A pet-accessory brand wants a remote-control mouse that a person drives across the floor for a cat to chase. It comes with a hand transmitter and is made under contract. Owners want a toy that looks and feels like a small furry animal, starts at once, darts forward, backs out of corners, and turns left or right at the press of a thumb. With no turn asked for, it should run straight.

It is used indoors on hard floors. Cats bite it and children pull at it, so nothing that can be gripped may come off. Cells must be shut in behind covers that need a tool, and the fasteners of those covers must not get lost.

The maker is a contract toy moulder with hand assembly. It can spray a coat, but it has no plant for fur coverings, which would go to an outside shop. Moulds that open in one straight pull are preferred; each moving side core has to earn its cost.

| Item | Target or limit |
|---|---|
| Volume | 200,000 sets a year |
| Works price, without cells | 5.50 USD a set |
| Mouse, without tail | at most 170 x 100 x 80 mm |
| Mouse, with cells | at most 200 g |
| Speed on fresh cells | at least 0.6 m/s, without tipping in its tightest turn |
| Turning radius | at most 200 mm |
| Straight running | within 0.5 m of the line over 3 m |
| Driving time on one set of cells | at least 1 hour |
| Radio | 27 MHz band, reach at least 2.5 m |
| Pull on tail, ears, eyes, nose and antenna end | 70 N |
| Transmitter | at most 125 wide, 90 high and 40 mm thick; 260 mm high with antenna |
| Cells | AAA (10.5 x 44.5 mm at most) or AA (14.5 x 50.5 mm at most), to IEC 60086 |

# The design

**1. What the floor and the cat ask for**

I budget 150 g for the mouse with cells. My estimate of the pieces comes nearer 170 g, so I calculate with 170 g, or 1.67 N. Two cases size the design: the tightest turn at full speed, and 70 N on each piece of trim.

**2. One driven axle and one steered wheel**

Two rear motors could steer by speed difference and need no steered wheel. But cheap motors differ. With a 5 % difference and a 90 mm track, about the widest that the size limit allows, the mouse runs a circle of 90 / 0.05 = 1,800 mm radius. That misses the straight-running target unless the speeds are controlled.

I use one motor on a solid rear axle and one steered front wheel. The front wheel stands 77.5 mm ahead of the axle and swings 25° each way, so the radius is about 77.6 / tan 25° = 166 mm.

**3. Fast enough to chase, slow enough to stay upright**

- The stock 130-size motor should turn at about 8,300 rpm on 4.5 V.
- The rear wheels are 28 mm. The 36-tooth axle gear then clears the belly floor by 0.35 mm, with 1.1 mm of floor left under it.
- The reduction is (37/9) x (36/9) = 16.4, which gives 505 rpm and 0.74 m/s.
- The tightest turn asks 0.74² / 0.166 = 3.3 m/s², or 0.34 g.
- I estimate the centre of mass 42 mm behind the front wheel, 22.3 mm up and 1 mm off centre. The rear tyres' middles are 21.8 mm out, so the mouse tips at (0.54 x 21.8 - 1) / 22.3 = 0.48 g.

A reduction below about 13.8 would use up that margin. A single stage with a 9-tooth pinion would need a 148-tooth wheel, 74 mm across, so there are two stages of module 0.5.

The motor's rated 0.7 mN m becomes 0.7 x 16.4 x 0.85 = 9.8 mN m at the axle, or 0.70 N at the tyre. Rolling at a tenth of the weight takes 0.17 N.

The motor lies across the chassis. Pinion and axle gear are acetal and the compound gear is PA6. The 2 mm steel axle runs in greased ABS saddles closed by the gearbox cover. The axle bottoms in both hubs, which sets the end float without shims.

**4. Steering without a second motor**

A steering servo or geared motor would add a motor, gears and a clutch or position sensing. The price aim rules that out, since only three positions are needed.

A 12 x 6 mm magnet on an arm swings over two fixed coils of 32 ohms each. One pulls while the other pushes, and the frame's side walls are the stops. No lead crosses a moving joint.

- At full lock in a turn I estimate 1.6 mN m needed: spring 0.95, trail 0.36, journals 0.28.
- The coils should give 2.7 on fresh cells and 1.95 on tired cells with warm coils.

A torsion spring of 0.35 mm phosphor bronze returns the wheel; the magnet does not attract bronze. Its rate is about 0.75 N mm/rad. A 48° preload gives 0.63 N mm straight ahead, against about 0.3 of tyre scrub. The legs pinch both the arm's peg and a trim post, so there is almost no free play between them. The post's head is 0.8 mm eccentric and 13 mm from the pivot. A quarter turn from below shifts straight ahead by 3.5°.

The front tyre must be rubber. The solid axle resists a turn with about 0.8 x 0.90 N x 21.8 mm = 16 N mm. A bare plastic wheel at a friction of 0.25 gives 0.25 x 0.76 N x 77.5 mm x cos 25° = 13 N mm. Rubber at 0.8 gives 43.

**5. Trim held by its shape**

Glue would depend on the operator, so each piece is held by its shape. Ears, nose and tail are TPU.

- Ear stem, 5.6 x 2.8 mm: 70 / 15.5 = 4.5 MPa. The stem is staked inside the shell.
- Nose peg, 4.4 x 3.6 mm: 4.5 MPa. Its flange sits behind a wall shared by shell and chassis.
- Tail neck, 4.2 x 4.8 mm: 3.5 MPa. It slides into an open slot of the shell, and a tongue on the chassis shuts the slot. Near its tip the tail is 2.4 mm thick between rings: 15 MPa.
- Eye stem, ABS, 2.4 mm: 15 MPa, also staked.
- Antenna tip, ABS behind a 2.6 mm head: 70 / 3.3 = 21 MPa.

**6. Cells low in the belly**

Three AA cells would add 34.5 g and take the mouse past 200 g. Two AA cells give 3 V, too little for the decoder's 3.3 V supply. Three AAA cells weigh 34.5 g, give 4.5 V and lie flat in the belly.

Each door has two tabs and one screw. The screw's 2.2 mm thread is driven through a 1.8 mm hole, after which its 1.5 mm neck runs free and the screw stays with the door.

**7. A skin that leaves a straight-pull mould**

The body splits 17 mm above the floor. The 1.6 mm ABS shell widens all the way down to the seam, and its fur grooves fade on steep flanks so that the mould lets go. The chassis carries the drive, steering, cells and receiver, and can be run and trimmed before the shell goes on. The shell is sprayed with grey flock adhesive; the fibre is set by an outside flocker.

**8. Transmitter**

Two AA cells lie side by side behind the board, which keeps the thickness to 34 mm. Four half-round keys sit directly on tactile switches, which also return them. The left pair drives and the right pair steers. The 1.6 mm whip hooks round a screw on the board, so one screw both holds and connects it. It ends in a tip moulded round its head.

**9. Radio and leads**

A super-regenerative detector suits the price, but its reach needs trying on a first board. The mouse's battery plug has three ways and those of motor and coils have two, so the battery plug fits no other socket. Both boards have a guard against reversed cells and a fuse.

**Making**

- Housings, trim, gears, hubs and keys: injection moulded. At 200,000 sets the tools pay, and pilots, cradles and saddles come with the shot. Hidden walls have 0.6° of draft.
- Nose, carrier, bobbins and frame halves: moulded with side cores, because their holes and undercuts cross the pull.
- Tyres: moulded natural rubber, stretched over a bead.
- Axle and wheel pin: headed and knurled steel.
- Contacts: stamped and nickel-plated. Springs: coiled wire. Antenna: steel wire, headed, bent, hardened and tempered.
- Circuit boards: etched, fitted with their components and soldered.
- Bought: motor, magnet, coil wire, switches, connectors, gear pin, O-ring, screws and cells.

**Assembly and service**

1. Stake eyes and ears into the shell; slide in the tail.
2. Fit the contacts to the chassis and fold their tags.
3. Lay in axle, compound gear and motor, greased; screw on the cover.
4. Put the O-ring and the trim post into the chassis; the squeezed ring holds the post where it is set. Build the steering unit; set it over the post, whose point parts the spring's legs; screw it down.
5. Fit switch knob and receiver, plug in the leads, tune, and trim straight on test cells.
6. Lay in the nose, close the shell with three screws from below, load the cells and shut the door.
7. Build the transmitter from its front housing: board with keys, antenna, rear housing, cells, door.

Three screws open the mouse for repair. The trim can be turned from below without opening it.

**Check against the brief**

- Mouse size: met, 150 x 88 x 68 mm against 170 x 100 x 80.
- Mass: estimated at 150 to 170 g; to be weighed.
- Start, forward or back: (0.70 - 0.17) N / 0.17 kg = 3.1 m/s²; to be tested.
- Speed: met by calculation, 0.74 m/s against 0.6. Tipping: 0.34 g against 0.48 g; to be tested. This margin is thin, and the body leaves little room for a wider track. If it tips, the reduction must rise: at 0.6 m/s the turn asks only 0.22 g.
- Turning radius: 166 mm both ways by geometry; the solid axle's scrub will widen it, so it is to be tested.
- Straight running: trimmed on each mouse; to be tested.
- Driving time: with steering held on, 0.4 A from about 0.6 Ah gives 1.5 hours; to be tested.
- Band: 27 MHz isn't shown, as the model fixes no frequency yet; it has to be set and measured before release.
- Reach: to be tested.
- 70 N pull: the stems are lightly stressed; staked heads, the soft flanges of nose and tail, and the antenna hook and tip are to be tested.
- Whiskers: open. Halfway out they are 1.3 x 0.9 mm, where 70 N makes 60 MPa; TPU breaks at some 30 to 50. They must be thickened or left off.
- Tyres, and bites on the soft trim: to be tested.
- Transmitter: met, 110 x 79 x 34 mm against 125 x 90 x 40, and 232 mm high with antenna against 260.
- Cells and covers: met; both bays take the largest cells (3 x 10.5 mm in 32.4, 2 x 14.5 in 29.7, with 3.7 left for each spring), and both doors have captive screws.
- Fur: not complete until the outside flocker has done his work.
- Volume: moulding and stamping suit it; line capacity is to be tested.
- Price: not costed; parts, labour and side cores must be added up against 5.50 USD before release. One stock motor, coil steering, the simple detector and mostly straight-pull moulds serve it.

I accept two more trade-offs. The belly clears the floor by only 3.2 mm, which keeps the mass low but rules out deep carpet. On tired cells the steering has only about a fifth in hand.

design.py (build123d, millimetres) builds the pieces and their assembly, and ends with product, the parts list, where each made piece names the folder of its shop programs. Its other words: bodies: what moves as one, the first standing still; joins: how the copies of a body hold; joints: a tree, each at 0 in the pose drawn; holds_by: the pair that keeps a setting, or hand, or load; stops: copies that meet at the end of a range; couples: gears, screws, belts and cables; rolls: how it runs on the floor; springs: their two ends; cables: drawn only; order: each copy with the way it comes from, and how far; show: about six seconds of the product at work; along: threaded on before the wire is fixed; beside: lies by the product; window: a spring in windows of both bodies; in_place: wound, tied or threaded where it sits; yearly: how many are made in a year; spec: the ratings, loads, sizes and flows of such a product; drives: what moves each axis. Part 1 of 3:

FILE: design.py
"""Radio-controlled flocked toy mouse and its transmitter. The nose points to -x, the mouse's left side to -y."""
import math
from bisect import bisect
from functools import cache
from itertools import accumulate

from build123d import *

DRAFT = 0.6  # degrees, on hidden walls, ribs and posts
SHUT = 3  # degrees, on slots and windows where a mould's halves shut on each other
FILLET = 0.7  # where hidden walls meet: half a wall
SHARP = 0.35  # radians, from which two faces meet in a corner
LEAN = math.tan(math.radians(1.5))  # draft of the skin
FOOT = (Align.CENTER, Align.CENTER, Align.MIN)
HANG = (Align.CENTER, Align.CENTER, Align.MAX)
FLIP = Rot(180, 0, 0)
UP, DOWN, LEFT, RIGHT, FORE, AFT = (0, 0, 1), (0, 0, -1), (0, -1, 0), (0, 1, 0), (-1, 0, 0), (1, 0, 0)

# Skin
SEAM, BELLY = 17, 3.2  # heights of the joint between shell and chassis, and of the flat belly
WALL, FLOOR = 1.6, 1.4  # shell and chassis walls
SNOUT_X, RUMP_X = 4, 150
# x, half width at the seam, height of the back, height of the keel before the belly is cut flat
ROWS = [(7, 7.7, 24.5, 9.8), (12, 10.9, 27.6, 6.1), (18, 13.2, 30.5, 3.7), (24, 17.1, 35.7, 2.1), (30, 21.7, 41.8, 0.9), (37, 25.4, 46.2, 0.2), (45, 27.2, 48.2, -0.2),
        (53, 27.1, 50, -0.3), (61, 28.7, 54, -0.2), (72, 30.5, 59.4, 0.1), (86, 32.1, 64.8, 0.6), (100, 33.1, 67.8, 0.9), (114, 33.3, 67.1, 0.7),
        (128, 31.5, 61.9, 0.8), (140, 24.5, 49.9, 3.2)]
BACK_FULL = [(12, 2.4), (25, 2.55), (38, 2.45), (55, 2.4), (110, 2.15)]  # x, fullness of the section: 2 is an ellipse
KEEL_FULL = [(20, 2.55), (45, 2.45), (90, 2.3), (118, 2.7)]
FORELEG = (59.3, 6.8, 5.3, 44)  # swelling: x, half length, how far it stands out, height at which it dies away
CHEEK_CREASE = (52.6, 4.5, -1.2, 54)
HAUNCH = (117, 17, 1.8, 55)
FUR_COUNT, JAW_FUR_COUNT, FUR_DEPTH = 36, 16, 0.55  # grooves on each side; they fade on the steep flanks
PAW_Z = 14  # soles
FORE_PAW = [(43, 22), (41, 24), (40.3, 26.2), (40.9, 27.8), (40.6, 29.5), (41.5, 31.2), (42.9, 32.1), (43.8, 33.5), (46.2, 34.5), (51, 34.6), (57, 34.9), (62.9, 34.7),
            (66.7, 31.8), (66.8, 26.4), (62, 21), (50, 19.5)]
HIND_PAW = [(97, 30), (94.8, 33), (93.9, 36), (94.6, 38.1), (94.9, 40.3), (96.6, 42.1), (98.4, 42.7), (100.3, 43.6), (104, 43.9), (108, 42.8), (112, 41), (119, 38), (124, 34.6),
            (126, 29.5), (120, 25), (104, 25)]
PAWS = [(FORE_PAW, (52, 25.5, 22.2)), (HIND_PAW, (105, 31.5, 22.8))]  # where each paw's dome peaks, inside the body
RIM_IN, LIP_IN, LIP_OUT, LIP_H = 1, 2.8, 1.85, 1.2  # chassis: its rim and its locating lip, measured in from the skin

# Trim
EYE_D, EYE_AT, EYE_WAY = 5.2, (26, 10.6, 34.8), (-0.71, 0.42, 0.57)
EYE_STEM_D, EYE_HOLE, EYE_SEAT, EYE_GRIP = 2.4, 2.5, 0.6, 1.2
EYE_HEAD_D, EYE_HEAD_H = 4, 0.8  # staked head
EAR_D, EAR_DEPTH, EAR_WALL, EAR_FOOT = 17.6, 4.8, 1.1, 7.8  # EAR_FOOT: from the dish's middle to its flat foot
EAR_AT, EAR_UP, EAR_FACES = (50.9, 14.7, 52), (5, 2.7, 5.9), (-0.79, 0.17, 0.59)
EAR_STEM, EAR_RAKE, EAR_GRIP, EAR_SEAT_D = (5.6, 2.8), 45, 2.2, 8.6
EAR_HEAD, EAR_HEAD_H = 1.2, 1.3  # staked head: how far it laps over the hole, and its height
NOSE_D, NOSE_Z, NOSE_COLLAR_D, NOSE_COLLAR_T = 7.4, 15.6, 8.6, 0.8
NOSE_PEG, NOSE_PEG_L, NOSE_FLANGE = (4.4, 3.6), 5, (7.8, 6.6)  # the flange lies behind a wall in both shell and chassis
WHISKER_T, WHISKER_SWEEP = 0.9, [(3.1, 0), (4.5, 6), (7.8, 11.6), (14.6, 18)]  # front face in plan
WHISKERS = [[(2.5, 17.6), (9, 19.6), (17.4, 26.5)], [(2.5, 15.7), (9, 16.6), (15.6, 20.5)], [(2.5, 13.9), (9, 13.2), (15.6, 12.4)]]  # y, z
TAIL_ROOT, TAIL_TILT = (149.1, 27.6), 10  # the rump leans forward there
TAIL_PATH = [(163.7, 25.8), (175.8, 23.2), (189.8, 19.3), (204.4, 15), (216.8, 12.8), (229.3, 13.4), (239, 17.4), (246.3, 24.8), (251, 35.8), (253, 48)]
TAIL_D, TAIL_TIP_D, TAIL_RINGS = 6.4, 3, 56
TAIL_NECK, TAIL_NECK_L, TAIL_FLANGE = (4.2, 4.8), 2.4, (9.6, 8.8)  # the neck lies in a slot of the shell, which the chassis's tongue shuts
FLANGE_T, TRIM_PLAY = 2, 0.06  # of nose and tail
TEETH_X, TEETH_Z = 13.2, 3.8

# Screws
SCREW_D, SCREW_L, SCREW_HEAD_D, SCREW_HEAD_H = 2.2, 8, 4.2, 1.83
BOARD_SCREW_L, SCREW_FLANGE_D, SCREW_FLANGE_T = 6.5, 6, 0.6  # the antenna's screw has a washer head
DOOR_SCREW_L, DOOR_NECK_D, DOOR_NECK_L = 9.5, 1.5, 3  # the doors' screws are captive: the thread is driven through the door, and the neck then runs free in it
PILOT_D, CLEAR_D, POST_D, WELL_D = 1.8, 2.5, 4.8, 5
SHELL_SCREWS = [(19, 0, 19), (138, 10, 33), (138, -10, 33)]  # x, y, and where tower and post meet

# Drive
AXLE_X, AXLE_D, WHEEL_D, TYRE_W, TYRE_T, TYRE_Y = 120, 2, 28, 6, 3, 18.8
AXLE_Z = WHEEL_D / 2
HUB_CAP, END_FLOAT = 1.2, 0.4  # the axle bottoms in the hubs, which then stand this far off the saddles
AXLE_L = 2 * (TYRE_Y + TYRE_W - HUB_CAP)
GEAR_SEAT_D, COLLAR_D, COLLAR_T = 2.4, 3.4, 0.6  # the gear's bore passes clear over a hub's knurl, and stops on the collar
MODULE, SHIFT, BACKLASH = 0.5, 0.3, 0.05
PINION_TEETH, WHEEL_TEETH, AXLE_TEETH = 9, 37, 36  # 0.74 m/s: 0.34 g at full lock, where the mouse would tip at 0.5
RATIO = WHEEL_TEETH * AXLE_TEETH / PINION_TEETH**2
KNURL_GRIP, RUN_BORE = 0.02, 2.2  # how tight a bore is on the shaft before its knurl, whose crests add 0.2
RIB_GRIP = 0.1  # how tight the crush ribs are on a plain shaft
PIN_ANGLE, MOTOR_ANGLE = 120, 145  # directions from axle to gear pin, and from gear pin to motor
PIN_CENTRES = MODULE * (PINION_TEETH + AXLE_TEETH) / 2  # under load the journals' play adds 0.15 to both
MOTOR_CENTRES = MODULE * (PINION_TEETH + WHEEL_TEETH) / 2
PIN_X, PIN_Z = AXLE_X + PIN_CENTRES * math.cos(math.radians(PIN_ANGLE)), AXLE_Z + PIN_CENTRES * math.sin(math.radians(PIN_ANGLE))
MOTOR_X, MOTOR_Z = PIN_X + MOTOR_CENTRES * math.cos(math.radians(MOTOR_ANGLE)), PIN_Z + MOTOR_CENTRES * math.sin(math.radians(MOTOR_ANGLE))
MOTOR_Y, MOTOR_D, MOTOR_FLATS, MOTOR_L, MOTOR_CAP, MOTOR_BOSS_D, MOTOR_BOSS_H, MOTOR_SHAFT_L = 7, 20.1, 15.1, 25, 5, 6.1, 1.6, 9
TERMINAL_X, TERMINAL_L, MOTOR_PLAY = 6.6, 3, 0.1
BOX_X, BOX_Y, BOX_WALL = (97.6, 131.4), (7.1, 17.2), 1.4  # gearbox, outside
PIN_L, PIN_Y, PINION_Y, COMPOUND_Y, AXLE_GEAR_Y = 10, 6.8, 9, 8.9, 12.4
PINION_CAP, WHEEL_Z, COMPOUND_L, AXLE_GEAR_W = 0.8, (0.4, 2.5), 6.5, 2.4  # with all the end float taken up, the two large wheels stay 0.3 apart
PINION_W, PINION_NOSE_D, PINION_L = 4.4, 3.5, MOTOR_Y + MOTOR_SHAFT_L + PINION_CAP - PINION_Y  # the shaft bottoms in its nose
STRAP_Z, STRAP_T = AXLE_Z + 1.6, 2
COVER_SCREWS = [(95.2, 12.2, MOTOR_Z), (125.6, -14.4, STRAP_Z)]

# Battery bays. Cells to IEC 60086: diameter, length, how many
AAA, AA = (10.3, 44.3, 3), (14.3, 50.3, 2)
BAY_WALL, DOOR_T, CELL_GAP = 1.4, 1.3, 0.4
CONTACT_T, CONTACT_PIP_H, CONTACT_DROP = 0.4, 0.5, 3.7
CONTACT_PIP_D = {AAA: 2, AA: 3}  # a pip meets a cell's plus nub, or centres a spring
TAG_W, TAG_L, TAG_R, TAG_HOLE, TAG_HOLE_AT = 3.4, 3.6, 0.3, 1.5, 1.9  # beyond the fold
CELL_SPRING_L, CELL_SPRING_FREE = 3.9, 7.5
# A spring bears inside the flat of the cell's minus end, which IEC 60086-2 makes at least 4.3 across on an AAA and 7 on an AA
CELL_SPRINGS = {AAA: (4, 0.4, 4.5), AA: (5.2, 0.45, 3.5)}  # outside diameter, wire, active coils
MOUSE_BAY = Location((81, 0, BELLY))
LEAD_D, LEAD_FORKS = 1, [(66.8, -2, 90), (98.4, -11, 0)]  # they take the pull off the tags' solder: x, y, turn

# Steering
STEER_X, TRAIL, LOCK, FRONT_D, FRONT_W, FRONT_TYRE_T = 41.5, 1, 25, 18, 5, 2
FRONT_X = STEER_X + TRAIL
FORK_GAP, FORK_R, FORK_Y, FORK_X, GUARD_GAP = 3.4, 5.8, 5, (-3, TRAIL + 2.7), 0.6  # pushed aside by more than GUARD_GAP, the fork leans on the chassis
PIN_HEAD_D, PIN_HEAD_H = 3, 0.6
LOWER_JOURNAL_D, STEM_D, UPPER_JOURNAL_D, STEM_BORE, JOURNAL_PLAY = 5, 4, 2.6, 2, 0.25  # 1.9 MPa for each newton on the tyre's side
ARM_R, MAGNET_D, MAGNET_H, MAGNET_LIP, MAGNET_GAP = 15, 12, 6, 0.4, 0.6
RING_D = MAGNET_D + 2.3
STOP_Y = ARM_R * math.sin(math.radians(LOCK)) + RING_D / 2
COIL_D, COIL_H, COIL_FLANGE, COIL_CORE_D, COIL_AT = 20, 5.6, 0.8, 4, (STEER_X + 11, 10.5)
FRAME_Z, FRAME_WALL = 21.7, 1.4
COIL_Z = FRAME_Z + FRAME_WALL
ARM_Z = COIL_Z + COIL_H + MAGNET_GAP
MAGNET_Z = ARM_Z + MAGNET_LIP
ARM_T, ARM_TOP = 1.8, MAGNET_Z + MAGNET_H + 1
SPRING_WIRE, SPRING_R, SPRING_TURNS, SPRING_PITCH, SPRING_LEG, SPRING_PRELOAD = 0.35, 2.3, 6.5, 0.38, 15, 48  # 0.63 N mm straight ahead, 0.95 at full lock
SPRING_Z, PEG_X = ARM_Z + ARM_T + 0.2, (-8.4, -7)
SPRING_TOP = SPRING_Z + SPRING_TURNS * SPRING_PITCH
# The frame's three rooms: from x to x, half width, floor, roof
STEM_ROOM = ((STEER_X - 3.6, STEER_X + 6.4), 6, COIL_Z - 0.1, SPRING_TOP + 0.6)  # its roof keeps the spring's legs on their pegs
COIL_ROOM = ((COIL_AT[0] - COIL_D / 2 - 0.3, COIL_AT[0] + COIL_D / 2 + 0.3), COIL_AT[1] + COIL_D / 2 + 0.6, COIL_Z, COIL_Z + COIL_H + 0.2)  # the bobbin stops at the foot of its fillet
ARM_ROOM = ((STEER_X + 5.8, STEER_X + ARM_R + RING_D / 2 + 0.6), STOP_Y, ARM_Z - 0.7, ARM_TOP + 0.8)  # its side walls are the stops
FRAME_X = (STEM_ROOM[0][0] - FRAME_WALL, COIL_ROOM[0][0] - FRAME_WALL, ARM_ROOM[0][1] + FRAME_WALL)
FRAME_Y, FRAME_TOP = COIL_ROOM[1] + FRAME_WALL, ARM_ROOM[3] + FRAME_WALL
STEM_TOP = FRAME_TOP + 0.6
FRAME_SCREW, FRAME_PEGS = (STEER_X - 3.2, 12.2), [(FRAME_X[0] - 0.8, FRAME_Z + 3), (FRAME_X[2] - 4, FRAME_TOP + 0.9)]
TIE_SCREW, TIE_LUG, TIE_BOSS = (STEER_X - 7, 38.2), 1.6, 7  # it draws the halves together at the upper journal
TRIM_X, TRIM_D, TRIM_THROW, TRIM_COLLAR_D, TRIM_SEAT = STEER_X - 13, 3.6, 0.8, 7, FRAME_Z - 1.4  # a quarter turn sets straight ahead over by 3.5 degrees
FRICTION_RING, GLAND_D, GLAND_H = (3.5, 1), 5.2, 1.35  # bore and cord; squeezed 20 %, it holds the trim with about 10 N mm, against 0.06 from the spring

# Receiver
RX_X, RX_Y, RX_Z, BOARD_T = (68, 92), (-25.5, 21), 24, 1.2
RX_SCREWS, RX_AERIAL = [(72, 12), (88, -12)], [(90, 19), (69.8, -23.6)]  # the aerial's feed, and the blind pad that holds its end
# Battery, motor, coils: x, y, turn, ways. The battery's plug fits no other socket, and its middle way is empty, so a narrower plug finds no circuit there.
RX_SOCKETS = {"J1": (75, -14.5, 0, 3), "J2": (88.2, -4, 90, 2), "J3": (71.8, -4, 90, 2)}
SWITCH_AT, SWITCH_TRAVEL, SWITCH_BODY, SWITCH_LEVER, SWITCH_PITCH, SWITCH_HOLE = (77.6, -21.8), 4, (12.7, 6.9, 8), (4, 3, 4), 4.7, 1.6
KNOB, KNOB_FLANGE, KNOB_Z, KNOB_SEAT = (6.4, 5.4), (8.2, 7.4), 4.4, 13.4
SOCKET, SOCKET_PITCH, PLUG_H = (1.95, 4.5, 6), 2, 7.8  # JST PH: how far it reaches past its end pins, its width and its height

# Transmitter: x to the right, y up, z out of its face; the housings meet at z = 0
TX_PLACE = Pos(92, -141, 0) * Rot(0, 0, -47) * Rot(90, 0, 0)  # it stands on its foot, to the left of the mouse
TX_WALL, TX_FACE, TX_BACK, TX_GRIP_H = 1.5, 8.6, 21.5, 9.5
TX_BODY = [(0, 11), (11, 12), (21, 15.4), (30, 20.4), (39, 23.6), (45, 31), (46, 42), (43, 51), (37.4, 57.5), (29, 61.3), (20, 62.6), (10, 63.3), (0, 63.6)]
TX_GRIP = [(47.5, 17), (52.6, 18.6), (54.4, 25), (55, 35), (54.6, 45), (53, 55), (50.2, 65), (46.4, 73.5), (42.5, 78.4), (37.5, 79.2), (32.5, 78.8), (29.6, 75), (30.6, 69.5),
           (35, 64.8), (39.6, 60), (41.2, 53), (41, 44), (40.4, 35), (40, 27), (41.4, 21)]
TX_SCOOP, TX_SCOOP_AT, TX_SCOOP_TURN = (8.4, 50), (45.2, 46, 6.1), 12  # thumb rest: its radii across and along, its lowest point, and how it leans in along the horn
TX_BAR_D, TX_BAR = 9.6, [(45.5, 22), (31, 5)]
TX_FOOT = (12.3, 16, 5.8, 20)  # half width, height, and how far it reaches to the front and to the back, where it keeps the transmitter upright to 10 degrees
TX_BOSS = [(8.2, 60), (7.4, 64.1), (6.1, 64.3), (4.6, 67)]  # antenna boss with its collar: radius, height
PAD_X, PAD_Y, BEZEL_D, BEZEL_Z = 23.3, 40, 33.6, 9.8
BUTTON = [(12.2, 1), (9.4, 7.6), (4.6, 12), (0, 13.3)]
BUTTON_Z, BUTTON_STEM_Y, BUTTON_TRAVEL = 11.8, 6.6, 0.25
TACT_H, TACT_BODY_H, PLUNGER_D, PLUNGER_RIM, PLUNGER_SQUARE = 7.3, 3.5, 3.5, 4.3, 2.4
BUTTONS = {"forward": (-PAD_X, 0), "reverse": (-PAD_X, 180), "left": (PAD_X, 90), "right": (PAD_X, -90)}
LED_Y, LED_Z, DIAL_Y, DIAL_D = 44.7, 4, 32.3, 17
ANTENNA_D, ANTENNA_TOP, ANTENNA_EYE_R, ANTENNA_HOOK, TIP_D, TIP_L, TIP_GRIP = 1.6, 232, 2, 3, 4.6, 9.7, 7
ANTENNA_HEAD_D, ANTENNA_HEAD_H = 2.6, 1  # the rigid tip is moulded round it: 21 MPa at a pull of 70 N
TX_BAY = Location((0, 41, -TX_BACK))
TX_BOARD = [(20, 21), (37.5, 32), (37.5, 50), (28, 57.5)]
TX_BOARD_Z, TX_SOCKET = ANTENNA_D / 2, (-34, 41, -90, 2)
TX_BOARD_SCREWS = [(ANTENNA_EYE_R, 53.2), (0, 27.6)]
TX_SCREWS = [(side * x, y) for x, y in ((38.2, 72), (47.4, 24.6)) for side in (1, -1)]
TX_SPIGOT = 1
TX_PASSAGE_X, TX_PASSAGE_Y, TX_PASSAGE_Z = (40.5, 45.5), (33, 48.5, 50.5), -7.4  # between body and grip in the rear housing


def slope(height, degrees=DRAFT):
    return abs(height) * math.tan(math.radians(degrees))


def block(x, y, z, draft=DRAFT):
    """A rib, wall or pocket of the sizes x, y at z[0], narrowing toward z[1]; a negative draft widens it."""
    length, width, high, up = x[1] - x[0], y[1] - y[0], abs(z[1] - z[0]), z[1] > z[0]
    s = slope(high, abs(draft)) * math.copysign(1, draft)
    corner = Plane((x[0], y[up], z[0]), x_dir=AFT, z_dir=LEFT if up else RIGHT)
    return Solid.make_wedge(length, high, width, s, s, length - s, width - s, corner)


def across(x, z, y, draft=DRAFT):
    """As block, for what is drawn from its mould along y."""
    return Rot(90, 0, 0) * block(x, z, (-y[0], -y[1]), draft)


def rim(solid, *ways):
    """The edges round the solid's outermost face in each of these directions."""
    return ShapeList(edge for way in ways for edge in solid.faces().sort_by(Axis((0, 0, 0), way))[-1].edges())


def eased(solid, radius, *open_sides):
    """A box or room with its edges rounded, except round its open sides."""
    return solid.fillet(radius, solid.edges() - rim(solid, *open_sides))


def kink(solid, edge):
    """The difference between the normals of the two faces at an edge: nil where they blend."""
    normals = [face.normal_at(edge @ 0.5) for face in solid.faces() if edge in face.edges()]
    return normals[0] - normals[-1]


def inside_corners(solid, longer_than):
    """The sharp edges at which two faces enclose air."""
    edges = ((edge, kink(solid, edge)) for edge in solid.edges() if edge.length > longer_than)
    return ShapeList(edge for edge, way in edges if way.length > SHARP and solid.is_inside(edge @ 0.5 + way * 0.03))


def rooted(solid, z):
    """A rib or box with a fillet round its foot, where it leaves a floor at the height z."""
    box, more = solid.bounding_box(), FILLET + 0.3
    floor = block((box.min.X - more, box.max.X + more), (box.min.Y - more, box.max.Y + more), (z - 0.1, z), 0)
    body = solid.fuse(eased(floor, more, UP, DOWN))
    return body.fillet(FILLET, inside_corners(body, 1).filter_by_position(Axis.Z, z - 0.01, z + 0.01))


def post(x, y, z, d, draft=DRAFT):
    """A round post or hole of diameter d at z[0], narrowing toward z[1]; a negative draft widens it."""
    at, high = Plane((x, y, z[0]), z_dir=(0, 0, z[1] - z[0])), abs(z[1] - z[0])
    if not draft:
        return Solid.make_cylinder(d / 2, high, at)
    return Solid.make_cone(d / 2, d / 2 - slope(high, abs(draft)) * math.copysign(1, draft), high, at)


def pilot(x, y, top, depth=SCREW_L):
    """The hole of a thread-forming screw, with its lead-in; a negative depth runs upward."""
    return [post(x, y, (top, top - depth), PILOT_D), post(x, y, (top, top - math.copysign(0.4, depth)), PILOT_D + 0.6, 42)]


def rod(x, z, y, d):
    """A round bar or bore along y."""
    return Solid.make_cylinder(d / 2, y[1] - y[0], Plane((x, y[0], z), z_dir=(0, 1, 0)))


def slab(outline, y):
    """An outline of (x, z) or (x, z, corner radius), drawn out along y."""
    face = Face(Wire.make_polygon([(p[0], y[0], p[1]) for p in outline]))
    for x, z, r in (p for p in outline if len(p) == 3):
        face = face.fillet_2d(r, [face.vertices().sort_by_distance((x, y[0], z))[0]])
    return Solid.extrude(face, (0, y[1] - y[0], 0))


def on_y(x, y, z, turn=0.0, way=1):
    """A piece's z along y, and its x raised by turn."""
    return Plane((x, y, z), x_dir=(math.cos(math.radians(turn)), 0, math.sin(math.radians(turn))), z_dir=(0, way, 0)).location


def both(y):
    return [y, (-y[1], -y[0])]


def spun(profile):
    """A profile of (r, z) revolved about z."""
    return Solid.revolve(Face(Wire.make_polygon([(r, 0, z) for r, z in profile])), 360, Axis.Z)


# ---------------------------------------------------------------- the skin

def lookup(table, x):
    k = min(max(bisect(table, (x,)), 1), len(table) - 1)
    (a, u), (b, v) = table[k - 1], table[k]
    return u + (v - u) * min(max((x - a) / (b - a), 0), 1)


@cache
def contour(column, inset):
    """Half width (1), back (2) or keel (3), measured from the seam, along x and set in by inset."""
    turn = lambda x: math.acos(1 - 2 * (x - SNOUT_X) / (RUMP_X - SNOUT_X))
    knots = [(0, 0), *((turn(row[0]), row[1] if column == 1 else abs(row[column] - SEAM)) for row in ROWS), (math.pi, 0)]
    curve = Edge.make_spline(knots, parameters=[t for t, _ in knots]).geom_adaptor()
    line = [Vector(SNOUT_X + (RUMP_X - SNOUT_X) * (1 - math.cos(t)) / 2, curve.Value(t).Y()) for t in (k * math.pi / 600 for k in range(601))]
    inner = [p + (b - a).normalized().rotate(Axis.Z, -90) * inset for a, p, b in zip(line, line[1:], line[2:])]
    return sorted((p.X, p.Y) for p in inner)


def swelling(size, x, z, inset=0):
    middle, half, out, top = size
    along, up = abs(x - middle) / (half - math.copysign(inset, out)), max(z - SEAM, 0) / (top - SEAM)
    return out * (1 - along**3) ** 2 * (1 - up**3) ** 2 if along < 1 and up < 1 else 0


def stations(inset, step):
    """Places along x, step apart over the back."""
    line = [p for p in contour(2, inset) if lookup(contour(1, inset), p[0]) > 1.2]
    run = [0, *accumulate(math.dist(a, b) for a, b in zip(line, line[1:]))]
    count = round(run[-1] / step)
    return [lookup(list(zip(run, (x for x, _ in line))), run[-1] * k / count) for k in range(count + 1)]


def groove(number, x, pitch):
    """Depth of a fur groove, 0 to 1: it comes and goes in strokes, and thins out where the grooves crowd."""
    stroke = 0.75 + 0.6 * math.sin(x / (2.6 + number % 5 * 0.45) + 2.4 * number)
    room = pitch * (4 if number % 4 == 0 else 2 if number % 2 == 0 else 1)
    return min(max(stroke, 0), 1) * min(max((room - 0.9) / 0.5, 0), 1)


def flank(x, inset, up, base, count, furred, side):
    """Half a section as (y, height over base), from the crown to the seam. It always widens toward the seam, so the mould lets go."""
    half = lookup(contour(1, inset), x)
    high = lookup(contour(2 if up > 0 else 3, inset), x) + abs(base - SEAM)
    power = 2 / lookup(BACK_FULL if up > 0 else KEEL_FULL, x)
    fine = []
    for k in range(161):
        across, rise = math.sin(k * math.pi / 320) ** power, high * math.sin((160 - k) * math.pi / 320) ** power
        z = base + rise if up > 0 else SEAM
        fine.append((across * (half + swelling(HAUNCH, x, z) + (up > 0) * sum(swelling(size, x, z, inset) for size in (FORELEG, CHEEK_CREASE))), rise))
    run = [0, *accumulate(math.dist(a, b) for a, b in zip(fine, fine[1:]))]
    ys, zs, step = list(zip(run, (p[0] for p in fine))), list(zip(run, (p[1] for p in fine))), run[-1] / count
    points = []
    for k in range(count + 1):
        number = side * k // 3
        s = step * (k + furred * 0.45 * math.sin(math.pi * k / count) * math.sin(x / 5 + 0.2 * side * k))
        y, z = lookup(ys, s), lookup(zs, s)
        if furred and k % 3 == 0 and k < count:
            way = Vector(lookup(ys, s + 0.1) - lookup(ys, s - 0.1), lookup(zs, s + 0.1) - lookup(zs, s - 0.1)).normalized()
            deep = min(FUR_DEPTH, 1.5 * step, 1.5 * step * way.X / max(-way.Y, 0.01)) * groove(number, x, 3 * step) * min((RUMP_X - x) / 8, 1)
            deep *= min(max(base + up * z - BELLY - 2, 0) / 2, 1)  # the belly is smooth
            deep *= min(max(math.dist((x, y, base + up * z), EYE_AT) - EYE_D, 0) / 1.5, 1)  # and so is the rim of each eye
            y, z = y + way.Y * deep, z - way.X * deep
        points.append((y, z))
    for k in range(count - 1, 0, -1):
        points[k] = (min(points[k][0], points[k + 1][0] - LEAN * abs(points[k][1] - points[k + 1][1]) - 0.002), points[k][1])
    return points


@cache
def hide(up, inset=0.0, past=0.0, grooves=0):
    """The body above (up = 1) or below (-1) the seam, set in by inset and reaching past the seam by past."""
    base, count, sections = SEAM - up * past, 3 * grooves or 14, []
    for x in stations(inset, 2.0 if up > 0 else 3.2):
        left, right = (flank(x, inset, up, base, count, bool(grooves), side) for side in (-1, 1))
        poles = [(x, -y, base + up * z) for y, z in left[:0:-1]] + [(x, y, base + up * z) for y, z in right]
        if grooves and up > 0:  # one face from groove to groove
            ring = [Vector(poles[0]) * 2 - poles[1], *poles, Vector(poles[-1]) * 2 - poles[-2]]
            arch = [Edge.make_bspline(ring[k:k + 6], list(range(10)), 3) for k in range(0, 2 * count, 3)]
        else:
            spans = len(poles) - 3
            arch = [Edge.make_bspline(poles, [0] * 3 + [k / spans for k in range(spans + 1)] + [1] * 3, 3)]
        sections.append(Wire([*arch, Edge.make_line(poles[-1], poles[0])]))
    return Solid.make_loft(sections)


def seam_line(inset, z, out=0.0):
    """The outline at the seam, set in by inset, at the height z; out moves it outward again, point by point."""
    half = [(x, lookup(contour(1, inset), x) + swelling(HAUNCH, x, SEAM)) for x in stations(inset, 3.2)]
    half = set_in(half + [(x, -y) for x, y in half[::-1]], -out)[:len(half)]
    edges = [Edge.make_spline([(x, side * y, z) for x, y in half]) for side in (1, -1)]
    return Wire(edges + [Edge.make_line(edges[0] @ k, edges[1] @ k) for k in (0, 1)])


def seam_plate(inset, z):
    """That outline as a plate between the heights z."""
    return Solid.extrude(Face(seam_line(inset, z[0])), (0, 0, z[1] - z[0]))


def loop(points, z):
    return Wire([Edge.make_spline([(x, y, z) for x, y in points], periodic=True, parameters=list(range(len(points) + 1)))])


def set_in(points, inset):
    """A closed outline moved inward by inset."""
    ring = [Vector(p) for p in points]
    hand = math.copysign(90, sum(a.cross(b).Z for a, b in zip(ring, ring[1:] + ring[:1])))
    moved = [p + ((b - p).normalized() + (p - a).normalized()).normalized().rotate(Axis.Z, hand) * inset for a, p, b in zip(ring[-1:] + ring, ring, ring[1:] + ring[:1])]
    return [(p.X, p.Y) for p in moved]


def paw(outline, top, side, inset=0.0):
    """A dome on the paw's outline; with inset, the room under it, which has no toes."""
    x0, y0, z1 = top
    if inset:
        outline = set_in([((a[0] + b[0]) / 2, (a[1] + b[1]) / 2) for a, b in zip(outline, outline[1:] + outline[:1])], inset)
    z0 = PAW_Z - bool(inset)
    layers = [(math.cos(t) ** 0.8 - 0.04 * math.sin(t), z0 + (z1 - inset - z0) * math.sin(t)) for t in (math.radians(a) for a in range(0, 81, 10))]
    return Solid.make_loft([loop([(x0 + (x - x0) * f, side * (y0 + (y - y0) * f)) for x, y in outline], z) for f, z in layers])


def sided(v, side):
    return Vector(v[0], side * v[1], v[2])


def eye_place(side):
    return Plane(sided(EYE_AT, side), x_dir=sided(EYE_WAY, side).cross(Vector(0, 0, 1)), z_dir=sided(EYE_WAY, side)).location


def ear_place(side):
    """The dish's rim lies in XY and opens to +Z, with its foot at -Y."""
    faces = sided(EAR_FACES, side).normalized()
    return Plane(sided(EAR_AT, side), x_dir=sided(EAR_UP, side).cross(faces), z_dir=faces).location


EAR_SEAT = Pos(0, -EAR_FOOT + 0.7, -1.55) * Rot(-EAR_RAKE, 0, 0)  # the ear's shoulder, with the stem along -Z
TAIL_PLACE = Pos(TAIL_ROOT[0], 0, TAIL_ROOT[1]) * Rot(0, -TAIL_TILT, 0) * Plane.YZ.location  # the tail's shoulder, with the neck along -Z
NOSE_SEAT = SNOUT_X + NOSE_PEG_L


def oblong(size, z, more=0.0, narrow=0.0):
    """A stem or hole with rounded corners, along z."""
    ends = [Wire.make_polygon([(a * (size[0] / 2 + k), b * (size[1] / 2 + k), h) for a, b in ((1, 1), (-1, 1), (-1, -1), (1, -1))]) for k, h in ((more, z[0]), (more - narrow, z[1]))]
    return Solid.make_loft([w.fillet_2d(0.5, w.vertices()) for w in ends], ruled=True)


def eye_hole():
    return oblong((EYE_HOLE, EYE_HOLE), (-EYE_SEAT, -EYE_SEAT - EYE_GRIP))


def eye_socket():
    return eye_hole().fuse(post(0, 0, (-EYE_SEAT, 1.6), EYE_D + 0.1, -56))  # a dimple so flat that it draws with the cavity


def ear_hole():
    return oblong(EAR_STEM, (0, -EAR_GRIP), TRIM_PLAY)


def ear_socket():
    return ear_hole().fuse(post(0, 0, (0, 3), EAR_SEAT_D, -25))


def tail_slot():
    """Open toward the rim, so that the neck slides in and nothing is squeezed."""
    x, top = (size / 2 + TRIM_PLAY for size in TAIL_NECK)
    return TAIL_PLACE * across((-x, x), (-TAIL_NECK_L - 1.5, 2), (top, -15), -SHUT)


def nose_notch(way):
    """Half of the peg's hole, in the shell (way = 1) or the chassis (-1)."""
    y, z = (size / 2 + TRIM_PLAY for size in NOSE_PEG)
    return block((SNOUT_X - 2, NOSE_SEAT + 0.4), (-y, y), (SEAM + way * z, SEAM - way * 4), -SHUT)


def shell_room(inset=WALL):
    rooms = [paw(outline, top, side, inset) for side in (1, -1) for outline, top in PAWS]
    return [hide(1, inset, 0.6), *rooms]


def shell_insides():
    """Screw posts, the wall that holds the nose, and the flat seats behind eyes, ears and tail."""
    parts = [block((NOSE_SEAT - 1.2, NOSE_SEAT), (-10, 10), (SEAM - 1, SEAM + 12), -DRAFT), TAIL_PLACE * block((-14, 14), (-14, 14), (-TAIL_NECK_L, 0), 0)]
    for x, y, z in SHELL_SCREWS:
        top = SEAM + lookup(contour(2, WALL), x)
        parts.append(post(x, y, (z, top + 6), POST_D, -DRAFT).cut(*pilot(x, y, z, -min(top - z - 1.5, 12))))
    for side in (1, -1):
        parts.append(eye_place(side) * post(0, 0, (-EYE_SEAT - EYE_GRIP, -EYE_SEAT - EYE_GRIP + 1.1), EYE_D + 1.6, -60))
        parts.append(ear_place(side) * EAR_SEAT * post(0, 0, (-EAR_GRIP, -EAR_GRIP + 1.7), EAR_SEAT_D + 1.4, -45))
    return parts


@cache
def shell_paws():
    return [paw(outline, top, side).cut(seam_plate(0.45, (PAW_Z - 1, SEAM))) for side in (1, -1) for outline, top in PAWS]


@cache
def shell_outside():
    return hide(1, grooves=FUR_COUNT).fuse(*shell_paws())


def shell_sockets():
    eyes, ears = [eye_place(side) * eye_socket() for side in (1, -1)], [ear_place(side) * EAR_SEAT * ear_socket() for side in (1, -1)]
    return [*eyes, *ears]


@cache
def make_shell():
    with BuildPart() as room:
        add(shell_room(), clean=False)
        add(shell_insides(), mode=Mode.SUBTRACT, clean=False)
    with BuildPart() as shell:
        add(shell_outside(), clean=False)
        add(room.part, mode=Mode.SUBTRACT, clean=False)
        add([*shell_sockets(), nose_notch(1), tail_slot()], mode=Mode.SUBTRACT, clean=False)
    return shell.part


def eye_bead():
    with BuildPart() as bead:
        Sphere(EYE_D / 2)
        split(bisect_by=Plane.XY.offset(-EYE_SEAT))
    return bead.part


def make_eye():
    with BuildPart() as eye:
        add(eye_bead())
        add(post(0, 0, (-EYE_SEAT, -EYE_SEAT - EYE_GRIP), EYE_STEM_D, 0))
        add(post(0, 0, (-EYE_SEAT - EYE_GRIP, -EYE_SEAT - EYE_GRIP - EYE_HEAD_H), EYE_HEAD_D, 20))
    return eye.part


def ear_dish():
    r = EAR_D / 2
    bowl = ((r - EAR_WALL) ** 2 + (EAR_DEPTH - EAR_WALL) ** 2) / (2 * (EAR_DEPTH - EAR_WALL))  # radius of the hollow
    with BuildPart() as ear:
        with BuildSketch(Plane.XZ):
            with BuildLine():
                RadiusArc((0, EAR_WALL - EAR_DEPTH), (r - EAR_WALL, 0), -bowl)
                ThreePointArc((r - EAR_WALL, 0), (r - EAR_WALL / 2, 0.35), (r, 0))
                Line((r, 0), (r - 0.1, -0.6))
                TangentArc((0, -EAR_DEPTH), (r - 0.1, -0.6), tangent=(1, 0))
                Line((0, -EAR_DEPTH), (0, EAR_WALL - EAR_DEPTH))
            make_face()
        revolve()
        for fan, start, end in ((-40, -5, 15), (-20, -9, 24), (0, -12, 32), (20, -9, 24), (40, -5, 15)):  # ribs fanning up from the foot
            with Locations(Pos(0, 0, bowl + EAR_WALL - EAR_DEPTH) * Rot(-31, 0, 0) * Rot(0, 0, fan)):
                rib = Solid.make_torus(bowl + 0.05, 0.38, major_angle=end - start + 6)
                add(Rot(start + 20, 0, 0) * Rot(0, 90, 0) * rib)
        with Locations((0, -EAR_FOOT, -0.5)):  # foot
            Box(7.6, 1.2, 1.5, align=(Align.CENTER, Align.MIN, Align.CENTER))
        split(bisect_by=Plane.XZ.offset(EAR_FOOT), keep=Keep.BOTTOM)
        split(bisect_by=Plane(EAR_SEAT))
        add(EAR_SEAT * oblong(EAR_STEM, (0.9, 0), 0.4))
    return ear.part


def make_ear():
    with BuildPart() as ear:
        add(ear_dish())
        with Locations(EAR_SEAT):  # the plain stem drops through its hole and is staked inside the shell
            add(oblong(EAR_STEM, (0, -EAR_GRIP)))
            add(oblong(EAR_STEM, (-EAR_GRIP, -EAR_GRIP - EAR_HEAD_H), EAR_HEAD, 0.5))
    return ear.part


def whisker_sheet(behind, ahead=0.0):
    """The curved sheet in which the whiskers lie."""
    line = [(x, -y) for x, y in WHISKER_SWEEP[:0:-1]] + WHISKER_SWEEP
    with BuildPart() as sheet:
        with BuildSketch():
            with BuildLine():
                front = Spline([(x - ahead, y * (1 + ahead / 24)) for x, y in line])
                back = Spline([(x + behind, y * (1 - behind / 24)) for x, y in line])
                Line(front @ 0, back @ 0)
                Line(front @ 1, back @ 1)
            make_face()
        extrude(amount=2 * SEAM)
    return sheet.part


def make_nose():
    with BuildPart() as nose:
        with BuildSketch(Plane.YZ):
            for line in ([(side * y, z) for y, z in whisker] for whisker in WHISKERS for side in (1, -1)):
                with BuildLine():
                    upper, lower = (Spline([(y, z + way * w) for (y, z), w in zip(line, (1.15, 0.64, 0.48))]) for way in (1, -1))
                    Line(upper @ 0, lower @ 0)
                    Line(upper @ 1, lower @ 1)
                make_face()
        extrude(amount=20)
        add(whisker_sheet(WHISKER_T * 0.9), mode=Mode.INTERSECT)
        with Locations(Plane((SNOUT_X - 0.05, 0, NOSE_Z), x_dir=(0, 0, 1), z_dir=(-1, 0, 0)).location):  # the bead on its collar
            add(post(0, 0, (0, NOSE_COLLAR_T), NOSE_COLLAR_D, 6))
            add(Pos(0, 0, 0.2) * Solid.make_sphere(NOSE_D / 2, angle1=0))
        with Locations(Plane.YZ.offset(NOSE_SEAT + TRIM_PLAY).location * Pos(0, SEAM)):  # peg and flange
            add(oblong(NOSE_PEG, (-NOSE_PEG_L - 0.5, 0)))
            add(oblong(NOSE_FLANGE, (0, FLANGE_T), 0, 0.2))
    return nose.part


@cache
def tail_line():
    return Edge.make_spline([(x, 0, z) for x, z in [TAIL_ROOT, *TAIL_PATH]], tangents=[(1, 0, 0), (0.12, 0, 1)])


def make_tail():
    line = tail_line()
    with BuildPart() as tail:
        places = [f * (1.2 - 0.2 * f) for f in (k / TAIL_RINGS for k in range(TAIL_RINGS + 1))]  # the rings crowd toward the tip
        add([Plane(line @ t, x_dir=(0, 1, 0), z_dir=line % t).location * Solid.make_sphere((TAIL_D + (TAIL_TIP_D - TAIL_D) * t**1.3) / 2) for t in places], clean=False)
        split(bisect_by=Plane(TAIL_PLACE).offset(0.05))
        with Locations(TAIL_PLACE):  # keyed neck and flange
            add(oblong(TAIL_NECK, (0.5, -TAIL_NECK_L)), clean=False)
            add(oblong(TAIL_FLANGE, (-TAIL_NECK_L, -TAIL_NECK_L - FLANGE_T), 0, 0.2), clean=False)
    return tail.part

# ---------------------------------------------------------------- battery bays: the door's outside lies on z = 0, the cells lie along x, the screw is at +x

def bay(cell):
    """Half length and half width inside, height of the cells' axes and of the roof, and each cell's y."""
    d, length, count = cell
    pitch, axis = d + CELL_GAP, DOOR_T + CELL_GAP + d / 2
    half = (length + 2 * CONTACT_T + CONTACT_PIP_H + CELL_SPRING_L) / 2
    return half, count * pitch / 2 + 0.15, axis, axis + d / 2 + CELL_GAP, [(k - (count - 1) / 2) * pitch for k in range(count)]


DOOR_LUG, NAIL_GAP = 3.3, 0.8  # the screw's lug, beyond the screw; the gap at its end takes a fingernail, and the stub of the door's gate
DOOR_SCREW, DOOR_SEAT, DOOR_BOSS, DOOR_TAB_W, DOOR_TAB_IN, DOOR_TAB_Z = 4.2, 2, 3.4, 4.6, 4.2, FLOOR + 0.2
AAA_TAGS = {"end": [(1, 0), (-1, 2)], "bridge": [(1, 1), (-1, 1)]}  # which end of the bay, which cell
AA_TAGS = {"end": [(1, 0), (1, 1)], "bridge": [(-1, 1)]}


def door_tabs(cell):
    wide = bay(cell)[1]
    return both((wide - DOOR_TAB_IN - DOOR_TAB_W / 2, wide - DOOR_TAB_IN + DOOR_TAB_W / 2))


def bay_block(cell, wall):
    """The cells' room; with wall, its outside. The roof's ends stay square, for the contacts' shoulders and tags."""
    half, wide, _, roof, _ = bay(cell)
    box = block((-half - wall, half + wall), (-wide - wall, wide + wall), (roof + wall, 0 if wall else -1), -DRAFT)
    return box.fillet(FILLET + wall / 2, box.edges() - rim(box, DOWN) - box.edges().filter_by(Axis.Y))


def bay_box(cell, floor):
    half = bay(cell)[0]
    x, screw = half + BAY_WALL, half + DOOR_SCREW
    down = (DOOR_SEAT + DOOR_SCREW_L + 1.9, DOOR_BOSS)
    return [rooted(bay_block(cell, BAY_WALL), floor), block((half, screw + DOOR_LUG + NAIL_GAP + 1.3), (-5, 5), (0, DOOR_BOSS + BAY_WALL)),
            post(screw, 0, down, POST_D + 1, -DRAFT), block((x - 0.5, screw), (-2, 2), down, -DRAFT)]  # the screw's post, with a web to the wall


def bay_room(cell, tags):
    """All that is open toward the door: the cells' room with its cradles, the door's seat, the tabs' windows, the tags' slots and the screw's hole."""
    half, wide, _, roof, ys = bay(cell)
    cradles = [Solid.extrude(Face(Wire.make_polygon([(-half + 7, y + a, roof + b) for a, b in ((-2.2, 0.5), (2.2, 0.5), (0.5, -2.2), (-0.5, -2.2))])), (2 * half - 14, 0, 0))
               for y in (y + (ys[1] - ys[0]) / 2 for y in ys[:-1])]
    room = [bay_block(cell, 0).cut(*cradles), block((-half - 0.6, half + 0.6), (-wide - 0.6, wide + 0.6), (DOOR_T, -1), -DRAFT),
            block((half, half + DOOR_SCREW + DOOR_LUG + NAIL_GAP), (-3.7, 3.7), (DOOR_BOSS, -1), -DRAFT), *pilot(half + DOOR_SCREW, 0, DOOR_BOSS, DOOR_BOSS - DOOR_SEAT - DOOR_SCREW_L - 0.7)]
    room += [block((-half - BAY_WALL - 0.3, 1 - half), (a - 0.25, b + 0.25), (DOOR_TAB_Z + 1.45, -1), 0) for a, b in door_tabs(cell)]
    room += [block(sorted((end * half, end * (half - 0.6))), (ys[k] - TAG_W / 2 - 0.05, ys[k] + TAG_W / 2 + 0.05), (roof - 1, roof + BAY_WALL + 0.01), 0) for end, k in tags["end"] + tags["bridge"]]
    return room


def door(cell):
    half, wide, *_ = bay(cell)
    with BuildPart() as lid:
        add(block((-half - 0.3, half + 0.4), (-wide - 0.4, wide + 0.4), (0, DOOR_T), 2))
        add(block((half + 0.25, half + DOOR_SCREW + DOOR_LUG), (-3.5, 3.5), (0, DOOR_BOSS), 1))
        for y in door_tabs(cell):
            root = -half - BAY_WALL - 0.05
            hook = [(root + x, DOOR_TAB_Z + z) for x, z in ((0, 0), (-2, 0), (-2, 0.9), (-1.6, 1.15), (1.15, 1.15))]
            add(slab([(-half + 0.5, 0), (root, 0), *hook, (root + 1.3, DOOR_T), (-half + 0.5, DOOR_T)], y))
        add([post(half + DOOR_SCREW, 0, (DOOR_SEAT, 0), SCREW_HEAD_D + 0.4, -1), post(half + DOOR_SCREW, 0, (0, DOOR_BOSS), PILOT_D, 0)], mode=Mode.SUBTRACT)  # narrower than the thread, which keeps the screw in the door
    return lid.part


TAG_FOLD = math.pi / 2 * (TAG_R + CONTACT_T / 2)


def fold_line(cell):
    """How far above the cell's axis the tag is folded over the bay's roof."""
    _, _, axis, roof, _ = bay(cell)
    return roof - axis + BAY_WALL - TAG_R + 0.02


def contact_outline(cell, bridge):
    """In the flat, about the pip under the tag: (x, y) or (x, y, corner radius)."""
    _, _, axis, roof, ys = bay(cell)
    pitch, top, w, tip = ys[1] - ys[0], roof - axis, TAG_W / 2, fold_line(cell) + TAG_FOLD + TAG_L
    right = pitch / 2 - 1
    left = -right - pitch * bridge
    return [(left, -CONTACT_DROP, 1), (right, -CONTACT_DROP, 1), (right, top, 0.5), (w, top), (w, tip, 1), (-w, tip, 1), (-w, top), (left, top, 0.5)]


def contact_marks(cell, bridge):
    """The pips, and the tag's hole."""
    ys = bay(cell)[-1]
    return [(-k * (ys[1] - ys[0]), 0) for k in range(1 + bridge)], (0, fold_line(cell) + TAG_FOLD + TAG_HOLE_AT)


def flat_contact(cell, bridge):
    pips, hole = contact_marks(cell, bridge)
    with BuildPart() as plate:
        add(Rot(-90, 0, 0) * slab(contact_outline(cell, bridge), (-CONTACT_T, 0)))
        add([post(x, y, (CONTACT_T + CONTACT_PIP_H, CONTACT_T), CONTACT_PIP_D[cell], -45) for x, y in pips])
        add([post(x, y, (CONTACT_PIP_H, 0), CONTACT_PIP_D[cell], -45) for x, y in pips], mode=Mode.SUBTRACT)
        add(post(*hole, (0, CONTACT_T), TAG_HOLE, 0), mode=Mode.SUBTRACT)
    return plate.part

def folded(cell):
    """Carries the tag from the flat to where it lies on the roof."""
    return Pos(0, fold_line(cell) + TAG_R, CONTACT_T + TAG_R) * Rot(90, 0, 0) * Pos(0, -fold_line(cell) - TAG_FOLD, -CONTACT_T)


def contact(cell, bridge):
    flat, y = flat_contact(cell, bridge), fold_line(cell)
    with BuildPart() as plate:
        add(flat)
        split(bisect_by=Plane.XZ.offset(-y))
        revolve(plate.faces().sort_by(Axis.Y)[-1], Axis((0, y, CONTACT_T + TAG_R), (1, 0, 0)), 90)
        add(folded(cell) * flat.split(Plane.XZ.offset(-y - TAG_FOLD), Keep.BOTTOM))
    return plate.part


def bay_place(cell, end, k, off=0.0):
    """On cell k's axis, off from the end wall, looking into the bay."""
    half, _, axis, _, ys = bay(cell)
    return Plane((end * (half - off), ys[k], axis), x_dir=(0, -end, 0), z_dir=(-end, 0, 0)).location


def minus_ends(cell, off):
    return [bay_place(cell, 1 - 2 * (k % 2), k, off) for k in range(cell[2])]


def make_door():
    return door(AAA)


def make_end_contact():
    return contact(AAA, False)


def make_bridge_contact():
    return contact(AAA, True)


def cell_spring(cell):
    d, wire, _ = CELL_SPRINGS[cell]
    with BuildPart() as spring:
        Cylinder(d / 2, CELL_SPRING_L, align=FOOT)
        Cylinder(d / 2 - wire, CELL_SPRING_L, align=FOOT, mode=Mode.SUBTRACT)
    return spring.part


def make_cell_spring():
    return cell_spring(AAA)


def make_cell(cell):
    d, length, _ = cell
    with BuildPart() as can:
        Cylinder(d / 2, length - 1.2, align=FOOT)
        chamfer(can.edges().filter_by(GeomType.CIRCLE), 0.4)
        Cylinder(0.18 * d, length, align=FOOT)
    return can.part



SPLIT = [(BOX_X[0] - 8, MOTOR_Z), (PIN_X - 4.6, MOTOR_Z), (PIN_X - 2.6, PIN_Z), (PIN_X + 2.4, PIN_Z), (PIN_X + 3.1, AXLE_Z), (BOX_X[1] + 2, AXLE_Z)]  # between chassis and cover
CRADLE_Y, REST_X = (-7.6, -6.4), (58.6, 60)
GUTTER_X, GUTTER_Y, GUTTER_Z = (59, 104), 21.5, 6.2  # a level floor between the battery box and each flank, which would meet in a notch


def over_split(y):
    return slab([*SPLIT, (SPLIT[-1][0], 60), (SPLIT[0][0], 60)], y)


def journals():
    """Seats of the axle, the gear pin and the motor's boss, and room for the pinion's nose."""
    middle = sum(BOX_Y) / 2
    return [rod(AXLE_X, AXLE_Z, (-TYRE_Y, TYRE_Y), RUN_BORE), rod(PIN_X, PIN_Z, (PIN_Y - 0.2, PIN_Y + PIN_L + 0.2), AXLE_D + 0.1),
            rod(MOTOR_X, MOTOR_Z, (MOTOR_Y - 1, middle), MOTOR_BOSS_D + 0.1), rod(MOTOR_X, MOTOR_Z, (middle, BOX_Y[1] + 1), PINION_NOSE_D + 0.8)]


def pin_pads(z, draft=DRAFT):
    return [block((PIN_X - 2.1, PIN_X + 2.1), y, z, draft) for y in ((PIN_Y - 1.2, BOX_Y[0] + 1), (BOX_Y[1] - 1, PIN_Y + PIN_L + 1.2))]


def motor_room(y, more, way):
    """The motor's outline, more all round, opening upward (way = 1) or downward (-1)."""
    w, r = MOTOR_FLATS / 2 + more, MOTOR_D / 2 + more
    edge = MOTOR_Z - way * math.sqrt(r * r - w * w)
    a, b, far = (MOTOR_X - w, y[0], edge), (MOTOR_X + w, y[0], edge), MOTOR_Z + way * 14
    corners = [b, (MOTOR_X + w + slope(far - edge), y[0], far), (MOTOR_X - w - slope(far - edge), y[0], far), a]
    outline = Wire([Edge.make_three_point_arc(a, (MOTOR_X, y[0], MOTOR_Z - way * r), b), *(Edge.make_line(p, q) for p, q in zip(corners, corners[1:]))])
    return Solid.extrude(Face(outline), (0, y[1] - y[0], 0))


def hull(inset, floor, past=0.0, grooves=0):
    return hide(-1, inset, past, grooves).cut(block((0, 160), (-50, 50), (-5, floor), 0))


def tail_tongue():
    """Its sides lean as those of the shell's slot do."""
    y, z = TAIL_NECK[0] / 2 + 0.4, (SEAM, TAIL_ROOT[1] - TAIL_NECK[1] / 2 - 0.4)
    return block((RUMP_X - 2.55, RUMP_X - RIM_IN - 0.15), (-y, y), z).intersect(block((RUMP_X - 5, RUMP_X), (-y, y), z, SHUT))[0]


def wheel_wells():
    return [block((AXLE_X - WHEEL_D / 2 - 1, AXLE_X + WHEEL_D / 2 + 0.8), y, (SEAM - 0.5, 0), -DRAFT) for y in both((TYRE_Y - 1, TYRE_Y + TYRE_W + 0.8))]


def fork_guards():
    """A bulkhead on each side of the fork, with a lead-in."""
    y, top = FORK_R + GUARD_GAP, FRONT_D / 2 + 4.5
    ramp = Rot(0, 0, 90) * slab([(-y, top - 1.5), (y, top - 1.5), (y + 1.5, top + 0.5), (-y - 1.5, top + 0.5)], (-2 * FRONT_X, 0))
    return [block((FRONT_X - 0.4, FRONT_X + 1), side, (top, BELLY - 1), -DRAFT).cut(ramp) for side in both((y + 0.05, 26))]


def bay_ribs():
    """The motor's cradle, the steering frame's rests, the posts on the roof and the gutters, rounded where they leave the battery box."""
    reach = MOTOR_FLATS / 2 + 1.9
    cradle = block((MOTOR_X - reach, MOTOR_X + reach), CRADLE_Y, (MOTOR_Z, BELLY), -DRAFT)
    rests = [block(REST_X, y, (FRAME_Z - 0.05, BELLY), -DRAFT) for y in both((14, FRAME_Y + 0.5))]
    posts = [post(x, y, (z, BELLY + 1), POST_D, -DRAFT) for x, y, z in (COVER_SCREWS[0], *((x, y, RX_Z) for x, y in RX_SCREWS))]
    ribs = (MOUSE_BAY * bay_block(AAA, BAY_WALL)).fuse(cradle, *rests, *posts, block(GUTTER_X, (-GUTTER_Y, GUTTER_Y), (GUTTER_Z, BELLY), -DRAFT))
    return ribs.fillet(FILLET, inside_corners(ribs, 2)).cut(motor_room((-20, 0), MOTOR_PLAY, 1))


def gearbox():
    """Its lower half, which stands on the floor and on the battery box's roof."""
    half, wide, _, roof, _ = bay(AAA)
    end, roof = MOUSE_BAY.position.X + half + BAY_WALL - 0.1, BELLY + roof + BAY_WALL
    walls = eased(block(BOX_X, BOX_Y, (MOTOR_Z, BELLY), -DRAFT), FILLET + BOX_WALL, UP, DOWN)
    foot = rooted(walls, roof).intersect(block((BOX_X[0] - 2, end), (0, wide), (roof - 1, roof + 1)))[0]
    rooms = [eased(block(x, (BOX_Y[0] + BOX_WALL, BOX_Y[1] - BOX_WALL), (MOTOR_Z, z)), FILLET, UP)
             for x, z in (((BOX_X[0] + BOX_WALL, PIN_X), roof), ((end, BOX_X[1] - BOX_WALL), BELLY + FLOOR))]
    box = rooted(walls, BELLY + FLOOR).fuse(foot).cut(*rooms, *wheel_wells())
    return box.fuse(*pin_pads((PIN_Z, BELLY), -DRAFT)).cut(over_split((0, 25)))


def chassis_insides():
    """All that stands on the chassis's floor."""
    down = (MOTOR_Z, BELLY)
    (front, y, _), (rear, *_) = COVER_SCREWS
    saddle = block((AXLE_X - 3.5, rear), (-BOX_Y[1], BOX_WALL - BOX_Y[1]), (AXLE_Z, BELLY), -DRAFT)
    web = block((front, BOX_X[0] + 0.5), (y - 1.8, y + 1.8), down, -DRAFT)  # both run into the cover's posts, and leave no slit beside them
    filler = block((PIN_X - 2.1, PIN_X + 0.7), (4, PIN_Y - 0.5), (8, BELLY), -DRAFT)  # nor is there one between the pin's pad and the door screw's block
    posts = [(*COVER_SCREWS[1], POST_D), (TRIM_X, 0, TRIM_SEAT, GLAND_D + 2.2)]
    posts += [(FRAME_SCREW[0], side * FRAME_SCREW[1], FRAME_Z, POST_D) for side in (1, -1)] + [(x, y, z, WELL_D + 2.6) for x, y, z in SHELL_SCREWS]
    keys = [block(REST_X, y, (FRAME_Z + 3.6, BELLY), -DRAFT) for y in both((FRAME_Y + 0.25, FRAME_Y + 2))]  # they take the steering frame between them
    forks = [Location((x, y, 0), (0, 0, turn)) * block((-1, 1), side, (SEAM + 3, SEAM - 0.5), -DRAFT) for x, y, turn in LEAD_FORKS for side in both((LEAD_D / 2 + 0.04, LEAD_D / 2 + 1.2))]
    (x, y), end = SWITCH_AT, SWITCH_BODY[0] / 2 + 0.3
    well = block((x - end - 0.2, x + end + 0.2), (y - 4.2, y + 5), (KNOB_SEAT, BELLY), -DRAFT)
    cheeks = [block((x + a, x + b), (y - 4.2, y + 5), (RX_Z - 5, BELLY), -DRAFT) for a, b in both((end, end + 1.2))]  # they back the switch against a hard push
    return [gearbox(), saddle, web, filler, bay_ribs(), *(post(x, y, (z, BELLY), d, -DRAFT) for x, y, z, d in posts), *keys, *forks, well, *cheeks,
            *fork_guards(), tail_tongue(), block((0, NOSE_SEAT), (-10, 10), (SEAM + 0.2, BELLY), -DRAFT)]


def chassis_openings():
    """What the mould forms from below: the wheels' openings, the screws' and the trim's wells, the knob's slot and the battery bay."""
    x, y = SWITCH_AT
    reach = (KNOB[0] + SWITCH_TRAVEL + 1) / 2
    inside = hull(LIP_IN + 0.04, BELLY + FLOOR + 0.04, LIP_H + 0.3)
    cuts = [well.cut(inside) for well in wheel_wells()]  # only as deep as the wall, so that the mould shuts on its inner face
    guards = [block((FRONT_X - 0.4, FRONT_X + 1), side, (-1, 9), -DRAFT) for side in both((FORK_R + GUARD_GAP + 0.1, 9))]
    cuts += [block((FRONT_X - 9.6, FRONT_X + 9.6), (-7.4, 7.4), (BELLY + FLOOR + 0.01, 0), -DRAFT).cut(*guards), post(TRIM_X, 0, (TRIM_SEAT - 7, 0), TRIM_D + 0.3, -DRAFT)]
    cuts += [block((x - reach, x + reach), (y - KNOB[1] / 2 - 0.3, y + KNOB[1] / 2 + 0.3), (KNOB_SEAT + 0.01, 0), -DRAFT)]
    for x, y, z in SHELL_SCREWS:
        cuts += [post(x, y, (z - WALL, 0), WELL_D, -DRAFT), post(x, y, (z - WALL, z + 0.01), CLEAR_D, 0)]
    return cuts + [MOUSE_BAY * room for room in bay_room(AAA, AAA_TAGS)]


def tab_pockets(cell):
    end = -bay(cell)[0] - BAY_WALL
    return [block((end - 2.6, end - 0.2), (a - 0.3, b + 0.3), (FLOOR - 0.02, 4.5), -DRAFT) for a, b in door_tabs(cell)]


@cache
def chassis_room():
    """What the mould forms from above."""
    holes = [hole for x, y, z in COVER_SCREWS for hole in pilot(x, y, z, min(z - 8, 12))] + [hole for x, y in RX_SCREWS for hole in pilot(x, y, RX_Z, SCREW_L - BOARD_T + 0.6)]
    holes += [hole for side in (1, -1) for hole in pilot(FRAME_SCREW[0], side * FRAME_SCREW[1], FRAME_Z, 12)]
    trim = blind_bore(GLAND_D, (0, GLAND_H)).fuse(blind_bore(TRIM_D + 0.2, (GLAND_H, 7.5)))
    with BuildPart() as room:
        add([hull(LIP_IN, BELLY + FLOOR, LIP_H + 0.3), block((0, 160), (-50, 50), (SEAM + LIP_H, 45), 0)])
        add([*chassis_insides(), *(MOUSE_BAY * part for part in bay_box(AAA, FLOOR))], mode=Mode.SUBTRACT)
        add([*holes, *journals(), *(MOUSE_BAY * pocket for pocket in tab_pockets(AAA)), nose_notch(-1), Pos(TRIM_X, 0, TRIM_SEAT) * FLIP * trim])
        add(rod(AXLE_X, AXLE_Z, (AXLE_GEAR_Y - 0.5, BOX_Y[1] - BOX_WALL - 0.3), MODULE * (AXLE_TEETH + 2) + 0.4))
        add(rod(PIN_X, PIN_Z, (BOX_Y[0] + BOX_WALL + 0.3, BOX_Y[1] - BOX_WALL - 0.3), MODULE * (WHEEL_TEETH + 2) + 1))  # the compound gear's wheel clears the battery box
    return room.part


def teeth():
    return [block((TEETH_X - 0.4, TEETH_X + 1.2), y, (TEETH_Z, 8), -6) for y in both((0.8, 2.6))]


def chassis_lip():
    return seam_plate(LIP_OUT, (SEAM, 40)).cut(block((0, 13), (-20, 20), (0, 45), 0)).fuse(tail_tongue())


@cache
def chassis_outside():
    half, wide, *_ = bay(AAA)
    keel = MOUSE_BAY * block((-half - BAY_WALL - 3, half + BAY_WALL + 0.2), (-wide - BAY_WALL - 0.2, wide + BAY_WALL + 0.2), (5, -1))  # the battery box stands a little proud at its corners
    return hide(-1, RIM_IN, 0, JAW_FUR_COUNT).fuse(chassis_lip(), keel, *teeth()).cut(block((0, 160), (-50, 50), (-5, BELLY), 0))
